Shops that mill the floors of deep housings on large machining centres need a long arbor for face mills. At this reach a plain arbor chatters: operators halve the cut, and inserts chip. We need an anti-vibration face mill arbor that lets them cut at full depth.

It fits spindles with an SK50 steep taper to DIN 69871 AD: 69.85 mm at the gauge line, 97.5 mm flange, M24 pull stud with coolant through it. It carries 80 mm face mills made for the 32 mm seat of ISO 3937: 32 mm bore, two slots for 14 mm keys, M16 centre screw, clamping surface 25 mm from the seat, cutting edges 50 mm from the seat. The arbor must follow the cutter down a wall.

The maker is a toolholder shop working in small batches. It has no moulding tools and nobody to tune arbors one by one, but can vibration-test a sample of each batch. Parts that age must be renewable at the maker.

| Target or limit | Value |
|---|---|
| Yearly volume | 1,500 |
| Cutter seat to flange, nothing wider than 80 mm | at least 200 mm |
| Gauge line to cutting edges | at most 350 mm |
| Mass without cutter and stud | at most 13 kg |
| Peak vibration at the cutter | at most half that of a solid steel arbor of the same outline |
| Static stiffness | at least 85% of that solid arbor |
| Cutting load | 400 Nm; 4 kN sideways at the edges |
| Speed and balance | 8,000 rpm, G6.3 |
| Runout of the cutter seat | at most 10 µm |
| Coolant | emulsion, 50 bar, 50 °C; passage at least 5 mm |
| Works cost | at most €900 |

## Design

**Why a stiffer arbor is not enough**

The side force of 4 kN acts 50 mm beyond the cutter seat. At the flange, 281 mm from the edges, it bends the 72.5 mm neck with 1.12 kNm, which is only 30 MPa. Strength is no problem; chatter is.

A solid arbor could grow to the 80 mm limit. That makes it (80/73)⁴ = 1.44 times as stiff as one of 73 mm, adds hardly any damping and rubs the wall beside an 80 mm cutter. I take 73 mm, which leaves 3.5 mm each side, and put a sprung mass inside to absorb the motion.

The cutter seat lies 250 mm from the gauge line. The longest arbor allowed would be 50 mm longer. It would bend (350/300)³ = 1.6 times as far and gain 1.6 kg, which brings it to the mass limit.

**Where the mass sits, and where the arbor opens**

The front end moves most, so the mass belongs right behind the cutter. The arbor must open there to take it, and again when the rubber is renewed, which rules out a weld.

A joint in front of the mass would carry less bending. But thread, cone and shoulder take 43 mm of length, and would push the middle of the mass from 78 to 121 mm behind the seat. On the bending curve for a load at the seat, the motion there drops from 0.55 to 0.33 of the seat's. So the joint goes behind the mass. The nose is a long cup with the whole cutter seat on its closed end; the body carries the taper and closes the cup.

**A heavy mass in a small bore**

The cavity is 40.1 mm across and 106 mm long. Its section keeps 1 − (40.1/73)⁴ = 91% of a solid bar's bending stiffness. The mass is 39.1 mm across, 105 mm long and about 98 cm³. In sintered tungsten heavy alloy, at about 18 g/cm³, it weighs 1.8 kg.

Steel is cheaper, but would weigh under 0.8 kg. For 1.8 kg at the same diameter it needs about 230 mm of length. With the cutter seat in front and the joint behind, that is about 300 mm, and even the longest arbor allowed has 281 mm before its flange. At the same length it needs a 57 mm cavity, which leaves 63% of the section's stiffness and little room for a joint. The alloy is worth its price here.

**O-rings as spring and damper**

A moulded rubber bush with an adjusting screw could be tuned exactly, but it needs a mould and a specialist for every arbor. Stock O-rings need neither. Six rings of 35 x 3 mm, three near each end, carry the mass. The cavity squeezes each by 0.45 mm, or 15%.

I estimate the arbor's first bending frequency at 390 to 550 Hz, depending on the spindle, and aim the damper at about 410 Hz. That takes hard nitrile, 90 Shore A. The rings must also hold the mass central in rotation: at 8,000 rpm the outward pull grows by 1.8 kg × (838 rad/s)² = 1.26 kN per mm of offset. The rings' static stiffness is estimated at 4.0 kN/mm. Rubber stiffens with frequency, and 410 Hz needs 1.8 kg × (2,576 rad/s)² = 12 kN/mm, which a vibration test must confirm.

Three spare grooves in the middle allow correction by batch. Frequency goes with the root of the ring count, so a seventh ring adds √(7/6), or 8%. The cavity wall stops the mass after 0.5 mm. A 25 x 2.65 mm ring in each end, squeezed 0.4 mm, keeps it 0.5 mm from the cavity's ends.

**The joint behind the cavity**

The nose screws onto an M45 x 1.5 stub. A 1:10 cone with 0.02 mm of grip centres it, and ground shoulders meet between 50 and 72 mm diameter.

The side force bends this joint with 4 kN × 224 mm = 896 Nm. The shoulder stays shut if the preload exceeds 896 Nm / 13.3 mm = 67 kN, where 13.3 mm is the core radius of the ring. Tightening to 1,200 Nm gives about 170 kN at a friction of 0.12. The shoulder alone then holds 170 kN × 0.12 × 31 mm = 630 Nm of torque. Cutting tightens the thread, and thread lock secures it.

**Holding and driving the cutter**

Spigot, face and key pockets are all in the nose, so the clamp screw's pull never crosses the joint and the keys need no timing to the drive slots. The spigot is 24 mm long, 1 mm short of the cutter's clamping surface, so the washer presses on the cutter. The hollow M16 screw, tightened to 120 Nm, gives about 47 kN.

Keys machined in one with the nose would block the wheel that grinds the face, and could not be replaced. Two loose keys sit in round-ended pockets with 0.01 mm of play. One may take the whole torque: 400 Nm / 27.25 mm = 14.7 kN. It pushes outside the pocket, so the key tilts and bears on narrow bands of its flanks. Those flanks are therefore hardened, on key and pocket alike.

**Coolant past a moving mass**

Coolant in the cavity would wet the rings and resist the mass. A 12 x 2 mm stainless tube carries it across, with an O-ring in a reamed seat at each end. The mass has a 14 mm bore, so about 0.4 mm of clearance is left even at full swing with the tube off centre by its seat play. The narrowest point of the whole path is the 6 mm hole in the clamp screw.

**Making 1,500 a year**

Batches of this size suit bar and CNC machines, with no moulds or dies. Body and nose are turned from tempered 42CrMo4, milled, induction-hardened where spindle, changer and cutter wear them, and ground. This asks for wheel reliefs beside the taper, the cone and the spigot. Spigot and face are ground last, with the nose screwed on its own body, so joint errors do not reach the cutter.

The mass is turned from sintered rod, with both ends alike. The tube is drawn stock with turned ends. Keys are milled from 16MnCr5, case-hardened and ground. Washer and clamp screw are turned from 42CrMo4. O-rings, M6 key screws and the M5 balance screw are bought.

**Closing it up**

The tube with its seals goes into the nose. The mass with its greased rings follows over the tube; the rings, 41 mm across, pass the thread freely and meet a tapered lead-in. The body is screwed in, held by its drive slots, and spigot and face are ground. Keys, washer and clamp screw follow. Each arbor is then leak-tested, measured and balanced. An M5 hole goes in at the heavy spot, and the length of its set screw trims the rest.

**Check against the brief**

- Volume: not shown yet. No process needs a dedicated mould or die, but the hours per arbor, with grinding and balancing, must be set against the shop's capacity for 1,500 a year.
- Seat to flange: met, 230.9 mm, with 73 mm of body and 78.5 mm at the flange fillet.
- Gauge line to edges: met, 300 mm.
- Mass: met, 11.3 kg.
- Vibration: to be tested. The estimate is a peak 2.5 to 4.5 times lower. Rubber stiffness is a handbook value, and tolerances spread the tuning from about 385 to 445 Hz.
- Static stiffness: to be tested; estimated at 95%.
- Cutting load: the joint meets it, with 170 kN against 67 kN and 630 Nm against 400 Nm. The keys are to be tested: a key that takes all the torque sees an estimated 1,000 MPa or more on its narrow bands.
- Speed and balance: to be tested on each arbor. G6.3 allows 7.5 µm × 11.3 kg = 85 g mm.
- Runout: drawn at 6 µm; to be tested on each arbor.
- Coolant: passage met, 6 mm. Sealing at 50 bar is to be tested. Nitrile bears about 100 °C, but the rings' own heating is to be tested too.
- Cost: not costed, so €900 stays open until the tungsten is quoted and the hours per arbor are priced, before release. Stock O-rings, the missing adjuster and the absence of moulds serve it; the tungsten works against it.

I accept three trade-offs. The user cannot retune the arbor for an unusual spindle. Nose and body stay a matched pair. The rubber ages, and the maker must open the joint to renew it.

design.py (build123d, millimetres) builds the pieces and their assembly, and ends with product, the parts list, where each made piece names the folder of its shop programs. Its other words: bodies: what moves as one, the first standing still; joins: how the copies of a body hold; joints: a tree, each at 0 in the pose drawn; holds_by: the pair that keeps a setting, or hand, or load; stops: copies that meet at the end of a range; order: each copy with the way it comes from, and how far; show: about six seconds of the product at work; stands: false if it is held, hung or bolted down; mounted: what a wall, door or bench holds; comes_out: pulls right out; spins: how it spins; part_of: the larger machine; yearly: how many are made in a year; spec: the ratings, loads, sizes and flows of such a product; tolerances: datums, sizes and fits that matter, by piece.

FILE: design.py
"""DV50 anti-vibration face mill arbor: a tuned mass on O-rings inside a long steep-taper holder."""
from math import radians, sqrt, tan

from build123d import *


# Body and nose have their origin in the middle of the cutter face, with +z toward the spindle.
GAUGE_Z = 250

# Shank: DIN 69871 AD 50 (SK50), cone angle to ISO 1947 AT3
GAUGE_D, TAPER_L, TAPER = 69.85, 101.75, 7 / 24
TOP_Z, TOP_D, TOP_CHAMFER = GAUGE_Z + TAPER_L, GAUGE_D - TAPER * TAPER_L, 1
FLANGE_D, FLANGE_BACK, FLANGE_FRONT = 97.5, GAUGE_Z - 3.2, GAUGE_Z - 19.1
VEE_Z, VEE_W, VEE_ROOT_D, VEE_ROOT_W = GAUGE_Z - 11.1, 6.5, 91.25, 3.75
VEE_FLANK_D = FLANGE_D - (VEE_W - VEE_ROOT_W) / tan(radians(30))
SLOT_W, SLOT_DEEP, SLOT_SHALLOW = 25.7, 35.5, 37.7
SLOT_END, SLOT_R = FLANGE_FRONT - 8, 6.5
NOTCH = 30  # corner of the orientation notch at the back
TAPER_RELIEF_D, RELIEF_R = 69, 1.5  # run-out for the grinding wheel
STUD_D, STUD_PITCH, STUD_THREAD_L = 24, 3, 47  # seat of the SK50 pull stud
STUD_PILOT_D, STUD_PILOT_L, STUD_HOLE_L = 25, 11.5, 58
BALANCE_D, BALANCE_L, BALANCE_Y = 10, 24, -7  # offsets the deep slot and the notch

# Cylinder: the lowest of its four rings is the seam between body and nose
BODY_D, FACE_CHAMFER, NECK_D, NECK_R, JOINT_Z = 73, 2, 72.5, 3, 174
RING_W, RING_D, RING_PITCH = 1.3, 72, 6.8
RING_Z = [213 - i * RING_PITCH for i in range(3)]
# The built arbor is balanced to G6.3 at 8000 rpm: the side hole goes in at its heavy spot, and the length of the
# set screw in it trims what is left; here the hole is at one place
TRIM_D, TRIM_PITCH, TRIM_Z, TRIM_ANGLE = 5, 0.8, 6, -135
TRIM_THREAD_L, TRIM_DRILL_L, TRIM_SCREW_L, TRIM_SUNK = 9, 11.5, 6, 1.5
EDGE = 0.5  # broken edges
POINT = tan(radians(31))  # height of a drill's point over its radius

# Cutter seat: shell mill 32 (ISO 3937)
SPIGOT_D, SPIGOT_L, SPIGOT_CHAMFER = 32, 24, 1
UNDERCUT_D, UNDERCUT_L, DISH_D, DISH_DEPTH = 31.4, 3, 40, 0.2
CLAMP_D, CLAMP_PITCH = 16, 2
CLAMP_THREAD_L, CLAMP_HOLE_L, CLAMP_MOUTH_D, CLAMP_MOUTH_L = 24.5, 28, 17, 2

# Drive keys: their flanks and the pockets' are ground to a close fit, and the round ends stand clear
KEY_ANGLES = (-90, 90)  # the second key is opposite the first
POCKET_W, POCKET_Z, POCKET_FLOOR = 16, 8.5, 19
KEY_W, KEY_Z, KEY_T, TENON_W, TENON_L = POCKET_W - 0.01, POCKET_Z - 0.1, 16.5, 14, 6
KEY_BACK_CHAMFER = 0.8  # clears the pocket's corner radius, which is left unground
BLEND_R, BLEND_START = 2.6, -0.3
BLEND_END = BLEND_START + sqrt(BLEND_R**2 - (BLEND_R - (KEY_W - TENON_W) / 2) ** 2)
KEY_SCREW_Z, KEY_SCREW_D, KEY_SCREW_PITCH, KEY_SCREW_L = 9, 6, 1, 16
KEY_HOLE_D, KEY_CBORE_D, KEY_CBORE_L = 6.6, 11, 7
KEY_THREAD_L, KEY_DRILL_L = 8.2, 10

# Clamp screw and washer; the socket takes a 10 key (ISO 2936) and ends inside the head
WASHER_D, WASHER_T, WASHER_CHAMFER, WASHER_CBORE_D = 42, 11, 1, 25
HEAD_D, HEAD_H, SOCKET_AF, SOCKET_MOUTH_D = 24, 7, 10.1, 12
WASHER_HOLE_D, CLAMP_L, CLAMP_PLAIN_L, CLAMP_TIP = 16.5, 25, 5, 1.5
SOCKET_L, SOCKET_DRILL_L, OUTLET_D = 5.5, 6, 6

# Damper: six rings of 90 Shore A tune the mass to about 410 Hz and keep it centred at 8000 rpm. Each ring that is
# added in a spare groove, or left out, after the tap test of a batch shifts the tuning by 8%
SUPPORT_ID, SUPPORT_CORD, SUPPORT_GROOVE_W = 35, 3, 4  # metric O-ring
SUPPORT_Z, SPARE_Z = (-42, -36, -30, 30, 36, 42), (-6, 0, 6)
SQUEEZE, STROKE, END_GAP = 0.45, 0.5, 0.5  # of each ring; the mass's room to either side and at each end
CAVITY_D, FLOOR_Z, ROOF_Z = SUPPORT_ID + 2 * (SUPPORT_CORD - SQUEEZE), 25, 131
MASS_D, MASS_L, MASS_Z = CAVITY_D - 2 * STROKE, ROOF_Z - FLOOR_Z - 2 * END_GAP, (FLOOR_Z + ROOF_Z) / 2
MASS_BORE, PULLER_D, PULLER_PITCH, PULLER_L = 14, 16, 2, 14  # a screw in either end draws the mass out
BUFFER_ID, BUFFER_CORD, BUFFER_SQUEEZE, RECESS_D = 25, 2.65, 0.4, 30  # ISO 3601 O-ring, tight in its recess
RECESS_L = BUFFER_CORD - BUFFER_SQUEEZE - END_GAP
BUFFER_Z = (MASS_L + END_GAP - RECESS_L) / 2

# Joint: the nose screws onto the body with 1200 Nm (170 kN) and thread lock, and cutting tightens it. A short cone
# centres it without play as the shoulders meet. The keys may come to stand at any angle to the drive slots
JOINT_D, JOINT_PITCH, JOINT_CHAMFER = 45, 1.5, 1
CONE_D, CONE_L, CONE_TAPER, CONE_GRIP = 47, 12, 1 / 10, 0.02
CONE_Z, CONE_END_D = JOINT_Z - CONE_L, CONE_D - CONE_TAPER * CONE_L
CONE_RELIEF_D, THREAD_RELIEF_D = 46.2, 42.7  # round reliefs on the body's stub
RELIEFS = ((THREAD_RELIEF_D, CONE_Z - RELIEF_R), (CONE_RELIEF_D, JOINT_Z - RELIEF_R),
           (TAPER_RELIEF_D, FLANGE_BACK + RELIEF_R))
RUNOUT_W, RUNOUT_DEPTH = 3, 0.3  # inside the nose, behind cone, thread and cavity
LEAD_D, LEAD_L, LEAD_Z = 43, 4, ROOF_Z - 2  # leads the rings into the cavity
RUNOUTS = ((CONE_END_D, CONE_Z - RUNOUT_W), (JOINT_D, LEAD_Z), (CAVITY_D, FLOOR_Z))

# Coolant path: the tube lies between two reamed seats, with an O-ring in each
COOLANT_D, TUBE_D, TUBE_FLOAT = 8, 12, 1
SEAT_D, SEAT_L, SEAT_MOUTH_D, SEAT_MOUTH_ANGLE = 12, 12, 13, 60
TUBE_L = ROOF_Z - FLOOR_Z + 2 * SEAT_L - TUBE_FLOAT
TUBE_END_D, TUBE_END_L, TUBE_LEAD, TUBE_TIP_D = 11.85, 14, 1.5, 10.8
SEAL_ID, SEAL_CORD, SEAL_GROOVE_D, SEAL_GROOVE_W = 9.5, 1.5, 9.7, 2  # metric O-ring
SEAL_Z = (5 - TUBE_L / 2, TUBE_L / 2 - 5)

UP = (Align.CENTER, Align.CENTER, Align.MIN)
DOWN = (Align.CENTER, Align.CENTER, Align.MAX)


def rim(piece, d, z):
    """The circular edge of diameter d at height z."""
    circles = piece.edges().filter_by(GeomType.CIRCLE)
    return circles.filter_by(lambda e: abs(2 * e.radius - d) < 1e-3 and abs(e.arc_center.Z - z) < 1e-3)


def radial(angle, r, z=0):
    """A plane at radius r that looks outward, with its y along the arbor."""
    return Plane(Rot(0, 0, angle) * Pos(r, 0, z) * Plane.YZ.location)


def bore(d, z0, z1):
    """Takes a cylinder on the axis out of the piece being built."""
    with Locations((0, 0, (z0 + z1) / 2)):
        Cylinder(d / 2, abs(z1 - z0), mode=Mode.SUBTRACT)


def drill(plane, d, depth):
    """Drills into the plane, to a full diameter at the depth and a point beyond."""
    with Locations(plane.offset(-depth)):
        Cylinder(d / 2, depth, align=UP, mode=Mode.SUBTRACT)
        Cone(0, d / 2, POINT * d / 2, align=DOWN, mode=Mode.SUBTRACT)


def tap(plane, d, pitch, thread_depth, drill_depth):
    """A blind tapped hole in the plane."""
    drill(plane, d - pitch, drill_depth)
    with Locations(plane):
        Cylinder(d / 2, thread_depth, align=DOWN, mode=Mode.SUBTRACT)


def countersink(plane, d, angle):
    """Sinks a cone of that included angle into the plane."""
    with Locations(plane):
        Cone(0, d / 2, d / 2 / tan(radians(angle / 2)), align=DOWN, mode=Mode.SUBTRACT)


def milled(outline):
    """The room that an end mill with a corner radius clears, standing on its floor."""
    with BuildPart() as room:
        extrude(outline, amount=FLANGE_D / 2)
        fillet(room.edges().group_by(Axis.Z)[0], EDGE)
    return room.part


POCKET_FLOORS = [radial(angle, POCKET_FLOOR) for angle in KEY_ANGLES]


def make_body():
    slot = milled(RectangleRounded(SLOT_W, 2 * (VEE_Z - SLOT_END), SLOT_R))
    notch = milled(Rectangle(NOTCH, 2 * (VEE_Z - SLOT_END), align=(Align.MIN, Align.CENTER)))
    with BuildPart() as body:
        with BuildSketch(Plane.YZ):  # threaded stub, cone, cylinder, neck, flange and taper
            Polygon((0, ROOF_Z), (JOINT_D / 2, ROOF_Z), (JOINT_D / 2, CONE_Z), ((CONE_END_D + CONE_GRIP) / 2, CONE_Z),
                    ((CONE_D + CONE_GRIP) / 2, JOINT_Z), (RING_D / 2, JOINT_Z), (RING_D / 2, JOINT_Z + RING_W),
                    (BODY_D / 2, JOINT_Z + RING_W), (BODY_D / 2, RING_Z[0]), (NECK_D / 2, RING_Z[0]),
                    (NECK_D / 2, FLANGE_FRONT), (FLANGE_D / 2, FLANGE_FRONT), (FLANGE_D / 2, FLANGE_BACK),
                    (GAUGE_D / 2, FLANGE_BACK), (GAUGE_D / 2, GAUGE_Z), (TOP_D / 2, TOP_Z), (0, TOP_Z), align=None)
            with Locations((TAPER_RELIEF_D / 2, FLANGE_BACK), (CONE_RELIEF_D / 2, JOINT_Z - RELIEF_R)):
                Rectangle(RELIEF_R, RELIEF_R, align=Align.MIN)
            with Locations(*[(d / 2 + RELIEF_R, z) for d, z in RELIEFS]):
                Circle(RELIEF_R, mode=Mode.SUBTRACT)
            with Locations((0, VEE_Z)):  # gripper groove
                Polygon((FLANGE_D / 2, -VEE_W / 2), (FLANGE_D / 2, VEE_W / 2), (VEE_FLANK_D / 2, VEE_ROOT_W / 2),
                        (VEE_ROOT_D / 2, VEE_ROOT_W / 2), (VEE_ROOT_D / 2, -VEE_ROOT_W / 2),
                        (VEE_FLANK_D / 2, -VEE_ROOT_W / 2), align=None, mode=Mode.SUBTRACT)
            with Locations(*[(RING_D / 2, z) for z in RING_Z]):
                Rectangle(BODY_D - RING_D, RING_W, align=(Align.MIN, Align.CENTER), mode=Mode.SUBTRACT)
        revolve(axis=Axis.Z)
        bore(COOLANT_D, ROOF_Z, TOP_Z)
        bore(SEAT_D, ROOF_Z, ROOF_Z + SEAT_L)
        countersink(Plane.YX.offset(-ROOF_Z), SEAT_MOUTH_D, SEAT_MOUTH_ANGLE)
        tap(Plane.XY.offset(TOP_Z), STUD_D, STUD_PITCH, STUD_THREAD_L, STUD_HOLE_L)
        bore(STUD_PILOT_D, TOP_Z - STUD_PILOT_L, TOP_Z)
        fillet(rim(body, NECK_D, FLANGE_FRONT), NECK_R)
        chamfer(rim(body, JOINT_D, ROOF_Z), JOINT_CHAMFER)
        chamfer(rim(body, TOP_D, TOP_Z) + rim(body, STUD_PILOT_D, TOP_Z), TOP_CHAMFER)
        chamfer(rim(body, FLANGE_D, FLANGE_FRONT) + rim(body, FLANGE_D, FLANGE_BACK), EDGE)
        with Locations(radial(0, SLOT_DEEP, VEE_Z), radial(180, SLOT_SHALLOW, VEE_Z)):
            add(slot, mode=Mode.SUBTRACT)
        with Locations(radial(0, NOTCH, VEE_Z)), Locations((NOTCH, 0)):
            add(notch, mode=Mode.SUBTRACT)
        drill(Plane((-SLOT_SHALLOW, BALANCE_Y, VEE_Z), z_dir=(-1, 0, 0)), BALANCE_D, BALANCE_L)
    return body.part


def make_nose():
    """The whole cutter seat and the damper's cavity, in one piece."""
    pocket = milled(SlotCenterToCenter(2 * POCKET_Z, POCKET_W, rotation=90))
    with BuildPart() as nose:
        with BuildSketch(Plane.XZ):  # spigot, undercut, face and cylinder; inside: cone, thread, lead-in and cavity
            Polygon((0, -SPIGOT_L), (SPIGOT_D / 2, -SPIGOT_L), (SPIGOT_D / 2, -UNDERCUT_L),
                    (UNDERCUT_D / 2, 1 - UNDERCUT_L), (UNDERCUT_D / 2, DISH_DEPTH),
                    (DISH_D / 2, 0), (BODY_D / 2, 0), (BODY_D / 2, JOINT_Z), (CONE_D / 2, JOINT_Z),
                    (CONE_END_D / 2, CONE_Z), (JOINT_D / 2, CONE_Z), (JOINT_D / 2, LEAD_Z), (LEAD_D / 2, LEAD_Z),
                    (CAVITY_D / 2, LEAD_Z - LEAD_L), (CAVITY_D / 2, FLOOR_Z), (0, FLOOR_Z), align=None)
        revolve(axis=Axis.Z)
        for d, z in RUNOUTS:
            bore(d + 2 * RUNOUT_DEPTH, z, z + RUNOUT_W)
        tap(Plane.YX.offset(SPIGOT_L), CLAMP_D, CLAMP_PITCH, CLAMP_THREAD_L, CLAMP_HOLE_L)
        bore(CLAMP_MOUTH_D, -SPIGOT_L, CLAMP_MOUTH_L - SPIGOT_L)
        bore(COOLANT_D, 0, FLOOR_Z)
        bore(SEAT_D, FLOOR_Z - SEAT_L, FLOOR_Z)
        countersink(Plane.XY.offset(FLOOR_Z), SEAT_MOUTH_D, SEAT_MOUTH_ANGLE)
        countersink(Plane.XY.offset(JOINT_Z), CONE_D + 2 * RELIEF_R, 90)
        chamfer(rim(nose, SPIGOT_D, -SPIGOT_L), SPIGOT_CHAMFER)
        chamfer(rim(nose, BODY_D, 0), FACE_CHAMFER)
        with Locations(*POCKET_FLOORS):
            add(pocket, mode=Mode.SUBTRACT)
        for angle in KEY_ANGLES:
            tap(radial(angle, POCKET_FLOOR, KEY_SCREW_Z), KEY_SCREW_D, KEY_SCREW_PITCH, KEY_THREAD_L, KEY_DRILL_L)
        tap(radial(TRIM_ANGLE, BODY_D / 2, TRIM_Z), TRIM_D, TRIM_PITCH, TRIM_THREAD_L, TRIM_DRILL_L)
    return nose.part


def make_mass():
    """Both ends are alike."""
    with BuildPart() as mass:
        with BuildSketch(Plane.XZ) as section:
            with Locations((MASS_BORE / 2, 0)):
                Rectangle((MASS_D - MASS_BORE) / 2, MASS_L, align=(Align.MIN, Align.CENTER))
            chamfer(section.vertices(), EDGE)
            with Locations(*[(MASS_D / 2, z) for z in SUPPORT_Z + SPARE_Z]):
                Rectangle(MASS_D - SUPPORT_ID, SUPPORT_GROOVE_W, mode=Mode.SUBTRACT)
            with Locations((0, -MASS_L / 2), (0, MASS_L / 2)):
                Rectangle(RECESS_D, 2 * RECESS_L, mode=Mode.SUBTRACT)
                Rectangle(PULLER_D, 2 * PULLER_L, mode=Mode.SUBTRACT)
        revolve(axis=Axis.Z)
        chamfer(rim(mass, PULLER_D, MASS_L / 2 - RECESS_L) + rim(mass, PULLER_D, RECESS_L - MASS_L / 2), EDGE)
    return mass.part


def make_tube():
    with BuildPart() as tube:
        with BuildSketch(Plane.XZ):  # each end has a lead-in and a groove for its seal
            end = [(COOLANT_D / 2, 0), (TUBE_TIP_D / 2, 0), (TUBE_END_D / 2, TUBE_LEAD), (TUBE_END_D / 2, TUBE_END_L),
                   (TUBE_D / 2, TUBE_END_L + EDGE)]
            Polygon(*[(r, z - TUBE_L / 2) for r, z in end], *[(r, TUBE_L / 2 - z) for r, z in reversed(end)], align=None)
            with Locations(*[(TUBE_D / 2, z) for z in SEAL_Z]):
                Rectangle(TUBE_D - SEAL_GROOVE_D, SEAL_GROOVE_W, mode=Mode.SUBTRACT)
        revolve(axis=Axis.Z)
    return tube.part


def make_key():
    """Lies on its back, with y = 0 level with the cutter face."""
    with BuildPart() as key:
        with BuildSketch():
            with BuildLine():
                Polyline((0, -TENON_L), (TENON_W / 2, -TENON_L), (TENON_W / 2, BLEND_START))
                RadiusArc((TENON_W / 2, BLEND_START), (KEY_W / 2, BLEND_END), BLEND_R)
                Line((KEY_W / 2, BLEND_END), (KEY_W / 2, KEY_Z))
                mirror(about=Plane.YZ)
                CenterArc((0, KEY_Z), KEY_W / 2, 0, 180)
            make_face()
        extrude(amount=KEY_T)
        chamfer(key.edges().group_by(Axis.Z)[-1], EDGE)
        chamfer(key.edges().group_by(Axis.Z)[0], KEY_BACK_CHAMFER)
        with Locations((0, KEY_SCREW_Z, KEY_T)):
            CounterBoreHole(KEY_HOLE_D / 2, KEY_CBORE_D / 2, KEY_CBORE_L)
        fillet(rim(key, KEY_CBORE_D, KEY_T - KEY_CBORE_L), EDGE)
    return key.part


def make_washer():
    with BuildPart() as washer:
        Cylinder(WASHER_D / 2, WASHER_T, align=UP)
        bore(WASHER_HOLE_D, 0, WASHER_T)
        bore(WASHER_CBORE_D, 0, HEAD_H)
        chamfer(rim(washer, WASHER_D, 0), WASHER_CHAMFER)
        chamfer(rim(washer, WASHER_D, WASHER_T) + rim(washer, WASHER_HOLE_D, HEAD_H), EDGE)
    return washer.part


def make_clamp_screw():
    """Stands on its head."""
    with BuildPart() as screw:
        Cylinder(HEAD_D / 2, HEAD_H, align=UP)
        Cylinder(CLAMP_D / 2, HEAD_H + CLAMP_L, align=UP)
        chamfer(rim(screw, HEAD_D, 0), EDGE)
        chamfer(rim(screw, CLAMP_D, HEAD_H + CLAMP_L), CLAMP_TIP)
        fillet(rim(screw, CLAMP_D, HEAD_H), EDGE)
        bore(OUTLET_D, 0, HEAD_H + CLAMP_L)
        drill(Plane.YX, SOCKET_AF, SOCKET_DRILL_L)
        countersink(Plane.YX, SOCKET_MOUTH_D, 90)
        with BuildSketch():
            RegularPolygon(SOCKET_AF / 2, 6, major_radius=False)
        extrude(amount=SOCKET_L, mode=Mode.SUBTRACT)
    return screw.part


def make_key_screw():
    """ISO 4762 M6 x 16."""
    with BuildPart() as screw:
        Cylinder(5, KEY_SCREW_D, align=UP)
        Cylinder(KEY_SCREW_D / 2, KEY_SCREW_L, align=DOWN)
        chamfer(rim(screw, 10, KEY_SCREW_D) + rim(screw, KEY_SCREW_D, -KEY_SCREW_L), EDGE)
        with BuildSketch(Plane.XY.offset(KEY_SCREW_D)):
            RegularPolygon(2.5, 6, major_radius=False)
        extrude(amount=-3.3, mode=Mode.SUBTRACT)
    return screw.part


def make_balance_screw():
    """ISO 4026 M5 x 6."""
    with BuildPart() as screw:
        Cylinder(TRIM_D / 2, TRIM_SCREW_L, align=DOWN)
        chamfer(rim(screw, TRIM_D, -TRIM_SCREW_L), 0.6)
        with BuildSketch():
            RegularPolygon(1.25, 6, major_radius=False)
        extrude(amount=-2.3, mode=Mode.SUBTRACT)
    return screw.part


def make_o_ring(inside, cord):
    with BuildPart() as ring:
        Torus((inside + cord) / 2, cord / 2)
    return ring.part


FACE_Z = WASHER_T + SPIGOT_L  # height of the cutter face over the floor

if __name__ == "__main__":
    face = Location((0, 0, FACE_Z))
    damper = face * Location((0, 0, MASS_Z))
    key, key_screw = make_key(), make_key_screw()
    support, buffer = make_o_ring(SUPPORT_ID, SUPPORT_CORD), make_o_ring(BUFFER_ID, BUFFER_CORD)
    seal = make_o_ring(SEAL_ID, SEAL_CORD)
    key_seat = POCKET_FLOOR + KEY_T - KEY_CBORE_L
    assembly = Compound(children=[
        face * make_body(),  # Body-1
        face * make_nose(),  # Nose-1
        damper * make_mass(),  # Damper mass-1
        *[damper * Location((0, 0, z)) * support for z in SUPPORT_Z],  # Support ring
        *[damper * Location((0, 0, z)) * buffer for z in (-BUFFER_Z, BUFFER_Z)],  # Buffer ring
        damper * make_tube(),  # Coolant tube-1
        *[damper * Location((0, 0, z)) * seal for z in SEAL_Z],  # Tube seal
        face * radial(TRIM_ANGLE, BODY_D / 2 - TRIM_SUNK, TRIM_Z).location * make_balance_screw(),  # Balance screw, thread lock-1
        *[face * floor.location * key for floor in POCKET_FLOORS],  # Drive key
        *[face * radial(a, key_seat, KEY_SCREW_Z).location * key_screw for a in KEY_ANGLES],  # Key screw, thread lock
        Location((0, 0, 0)) * make_washer(),  # Clamp washer-1
        Location((0, 0, 0)) * make_clamp_screw(),  # Clamp screw-1
    ])


def thread(male, d, pitch, z0, z1):
    return {"male": male, "d": d, "pitch": pitch, "from": [0, 0, z0], "to": [0, 0, z1]}


def outward(angle):
    return list(radial(angle, 0).z_dir)


SHOULDER, SPIGOT = [(CONE_D + BODY_D) / 4, 0, JOINT_Z], [SPIGOT_D / 2, 0, -SPIGOT_L / 2]
GAUGE_LAND, MASS_LAND = [GAUGE_D / 2, 0, GAUGE_Z - 0.3], [MASS_D / 2, 0, (SPARE_Z[-1] + SUPPORT_Z[3]) / 2]
SUPPORTS = [f"Support ring-{i + 1}" for i in range(len(SUPPORT_Z))]
BELOW, ABOVE = [0, 0, -1], [0, 0, 1]
TORQUE, KEY_ARM = 400, POCKET_FLOOR + KEY_T / 2  # Nm at the cutter; one key may take it all
CUTTER_H = 50  # from the face to the cutting edges
TURNS_OUT = (HEAD_H + CLAMP_L - WASHER_T) / CLAMP_PITCH

product = {
    "name": "DV50 anti-vibration face mill arbor",
    "yearly": 1500,
    "part_of": "machining centre",
    "stands": False,
    "mounted": ["Body-1"],  # by its taper, in the spindle
    "pieces": {
        "Body": {"folder": "body", "material": "alloy steel 42CrMo4", "finish": "steel",
                 "threads": [thread(True, JOINT_D, JOINT_PITCH, ROOF_Z, CONE_Z - 2 * RELIEF_R),
                             thread(False, STUD_D, STUD_PITCH, TOP_Z - STUD_PILOT_L, TOP_Z - STUD_THREAD_L)]},
        "Nose": {"folder": "nose", "material": "alloy steel 42CrMo4", "finish": "steel",
                 "threads": [thread(False, JOINT_D, JOINT_PITCH, CONE_Z - RUNOUT_W, LEAD_Z + RUNOUT_W),
                             thread(False, CLAMP_D, CLAMP_PITCH, CLAMP_MOUTH_L - SPIGOT_L, CLAMP_THREAD_L - SPIGOT_L)]},
        "Damper mass": {"folder": "mass", "material": "tungsten", "finish": "steel"},
        "Coolant tube": {"folder": "tube", "material": "stainless steel 304", "finish": "stainless steel"},
        "Drive key": {"folder": "key", "material": "case-hardening steel 16MnCr5", "finish": "blackened steel"},
        "Clamp washer": {"folder": "washer", "material": "alloy steel 42CrMo4", "finish": "blackened steel"},
        "Clamp screw": {"folder": "clamp_screw", "material": "alloy steel 42CrMo4", "finish": "blackened steel",
                        "threads": [thread(True, CLAMP_D, CLAMP_PITCH, HEAD_H + CLAMP_PLAIN_L, HEAD_H + CLAMP_L)]},
        "Support ring": {"bought": f"ORING {SUPPORT_ID}x{SUPPORT_CORD} NBR 90 Shore A", "material": "rubber NBR"},
        "Buffer ring": {"bought": f"ORING {BUFFER_ID}x{BUFFER_CORD} NBR 70 Shore A", "material": "rubber NBR"},
        "Tube seal": {"bought": f"ORING {SEAL_ID}x{SEAL_CORD} NBR 70 Shore A", "material": "rubber NBR"},
        "Key screw, thread lock": {"bought": f"ISO4762 M{KEY_SCREW_D}x{KEY_SCREW_L}", "finish": "blackened steel"},
        "Balance screw, thread lock": {"bought": f"ISO4026 M{TRIM_D}x{TRIM_SCREW_L}", "finish": "blackened steel"},
    },
    "bodies": {
        "arbor": ["Body-1", "Nose-1", "Coolant tube-1", "Tube seal-1", "Tube seal-2", "Balance screw, thread lock-1",
                  "Drive key-1", "Drive key-2", "Key screw, thread lock-1", "Key screw, thread lock-2"],
        "damper": ["Damper mass-1", *SUPPORTS, "Buffer ring-1", "Buffer ring-2"],
        "clamp": ["Clamp screw-1", "Clamp washer-1"],
    },
    "joins": [
        # the washer is squeezed under the head when tight, and lies on it, free to turn, when slack
        ["Clamp washer-1", "Clamp screw-1", "rests"],
    ],
    "joints": [
        # the mass swings in any radial direction and rocks; its rings flex, and spring it back to the middle
        {"name": "swing", "type": "slide", "on": "arbor", "moves": "damper", "at": [0, 0, FACE_Z + MASS_Z],
         "axis": [1, 0, 0], "range": [-STROKE, STROKE], "holds_by": ["Support ring-1", "Nose-1"]},
        {"name": "unclamp", "type": "screw", "on": "arbor", "moves": "clamp", "at": [0, 0, WASHER_T], "axis": BELOW,
         "pitch": CLAMP_PITCH, "range": [0, 360 * TURNS_OUT], "comes_out": True},
    ],
    "spins": {"axis": BELOW, "at": [0, 0, FACE_Z + GAUGE_Z]},
    "stops": [{"joint": "swing", "at": -STROKE, "between": ["Damper mass-1", "Nose-1"]},
              {"joint": "swing", "at": STROKE, "between": ["Damper mass-1", "Nose-1"]},
              {"joint": "unclamp", "at": 0, "between": ["Clamp washer-1", "Nose-1"]}],
    "order": [
        {"put": ["Nose-1"]},
        # the rings are greased and stretched over tube and mass
        {"group": "tube", "steps": [{"put": ["Coolant tube-1"]}, {"put": ["Tube seal-1"], "from": BELOW, "travel": 10},
                                    {"put": ["Tube seal-2"], "from": ABOVE, "travel": 10}]},
        {"put": ["@tube"], "from": ABOVE, "travel": JOINT_Z},
        {"group": "damper", "steps": [
            {"put": ["Damper mass-1"]},
            *[{"put": [ring], "from": BELOW, "travel": 30} for ring in (*SUPPORTS[2::-1], "Buffer ring-1")],
            *[{"put": [ring], "from": ABOVE, "travel": 30} for ring in (*SUPPORTS[3:], "Buffer ring-2")]]},
        {"put": ["@damper"], "from": ABOVE, "travel": JOINT_Z},
        # the body (by its drive slots, the nose held by its pockets) and all screws are turned in, not pushed
        {"put": ["Body-1"], "from": ABOVE, "travel": JOINT_Z - ROOF_Z + 5},
        *[{"put": [f"{name}-{i + 1}"], "from": outward(a), "travel": 25}
          for i, a in enumerate(KEY_ANGLES) for name in ("Drive key", "Key screw, thread lock")],
        {"group": "clamp", "steps": [{"put": ["Clamp screw-1"]},
                                     {"put": ["Clamp washer-1"], "from": ABOVE, "travel": 40}]},
        {"put": ["@clamp"], "from": BELOW, "travel": CLAMP_L},
        {"put": ["Balance screw, thread lock-1"], "from": outward(TRIM_ANGLE), "travel": 12},
    ],
    "show": [{"move": {"unclamp": 180 * TURNS_OUT}, "seconds": 1.5},
             {"move": {"unclamp": 0}, "seconds": 1.5},
             {"move": {"spin": 360, "swing": STROKE}, "seconds": 1, "steady": True},
             {"move": {"spin": 720, "swing": -STROKE}, "seconds": 1, "steady": True},
             {"move": {"spin": 1080, "swing": 0}, "seconds": 1, "steady": True}],
    "tolerances": {
        # run-out is taken from the taper, which is the body's datum at its gauge diameter; cones are checked by air gauge
        "Body": {"general": "ISO 2768-mK", "datums": [SHOULDER, GAUGE_LAND],
                 "cones": [{"taper": "7:24", "d": GAUGE_D, "z": GAUGE_Z, "angle": "AT3", "roundness": 0.002, "ra": 0.4},
                           {"taper": "1:10", "d": CONE_D + CONE_GRIP, "z": JOINT_Z, "angle": "AT3", "size": [-0.004, 0.004],
                            "runout": 0.002, "ra": 0.4}],
                 "features": [{"at": GAUGE_LAND, "size": "js5", "ra": 0.4},
                              {"at": [RECESS_D / 2, 0, ROOF_Z], "place": 0.05},
                              {"at": [SEAT_D / 2, 0, ROOF_Z + SEAT_L / 2], "size": "H8", "ra": 0.8},
                              {"at": [STUD_PILOT_D / 2, 0, TOP_Z - STUD_PILOT_L / 2], "size": "H7"}]},
        # spigot and face are ground last, with the nose screwed on its own body and the taper in the machine
        "Nose": {"general": "ISO 2768-mK", "datums": [SHOULDER, SPIGOT],
                 "cones": [{"taper": "1:10", "d": CONE_D, "z": JOINT_Z, "angle": "AT3", "size": [-0.004, 0.004], "ra": 0.4}],
                 "features": [{"at": SPIGOT, "size": "h6", "runout": 0.006, "ra": 0.4},
                              {"at": [SHOULDER[0], 0, 0], "place": 0.1, "runout": 0.006, "ra": 0.4},
                              {"at": [CAVITY_D / 2, 0, MASS_Z], "size": "H7", "position": 0.012, "ra": 0.8},
                              {"at": [RECESS_D / 2, 0, FLOOR_Z], "place": 0.1},
                              {"at": [SEAT_D / 2, 0, FLOOR_Z - SEAT_L / 2], "size": "H8", "ra": 0.8},
                              *[{"at": [s * POCKET_W / 2, y, POCKET_Z / 2], "place": 0.006}
                                for s in (-1, 1) for y in (-KEY_ARM, KEY_ARM)]]},
        "Damper mass": {"general": "ISO 2768-fH", "datums": [[RECESS_D / 2 - 2, 0, RECESS_L - MASS_L / 2], MASS_LAND],
                        "features": [{"at": MASS_LAND, "size": "h9"},
                                     {"at": [RECESS_D / 2 - 2, 0, MASS_L / 2 - RECESS_L], "place": 0.1},
                                     *[{"at": [SUPPORT_ID / 2, 0, z], "size": "h8", "position": 0.03}
                                       for z in SUPPORT_Z + SPARE_Z]]},
        "Coolant tube": {"general": "ISO 2768-fH",
                         "features": [{"at": [SEAL_GROOVE_D / 2, 0, z], "size": "h9", "ra": 0.8} for z in SEAL_Z]},
        "Drive key": {"general": "ISO 2768-fH", "datums": [[0, 0, 0], [-KEY_W / 2, POCKET_Z / 2, KEY_T / 2]],
                      "features": [{"at": [KEY_W / 2, POCKET_Z / 2, KEY_T / 2], "place": 0.006, "ra": 0.8}]},
    },
    "spec": {
        "size": [None, None, FACE_Z + TOP_Z], "grams": 11300, "rpm": 8000,
        "mates": [["Body-1", "SK50 holder"], ["Body-1", "SK50 stud seat"], ["Nose-1", "shell mill 32 arbor"]],
        "loads": [{"on": "Nose-1", "newtons": 4000, "way": [1, 0, 0], "at": [0, 0, FACE_Z - CUTTER_H]},
                  {"on": "Drive key-1", "newtons": TORQUE * 1000 / KEY_ARM, "way": [1, 0, 0],
                   "at": [-TENON_W / 2, -KEY_ARM, FACE_Z - TENON_L / 2]},
                  {"on": "Clamp washer-1", "newtons": 47000, "way": BELOW},  # the cutter's push with the screw at 120 Nm
                  {"in": "Coolant tube-1", "bar": 50}],
        "flows": [{"of": "coolant", "bar": 50, "in": [0, 0, FACE_Z + TOP_Z - 2], "out": [0, 0, 2], "bore": 5}],
    },
}
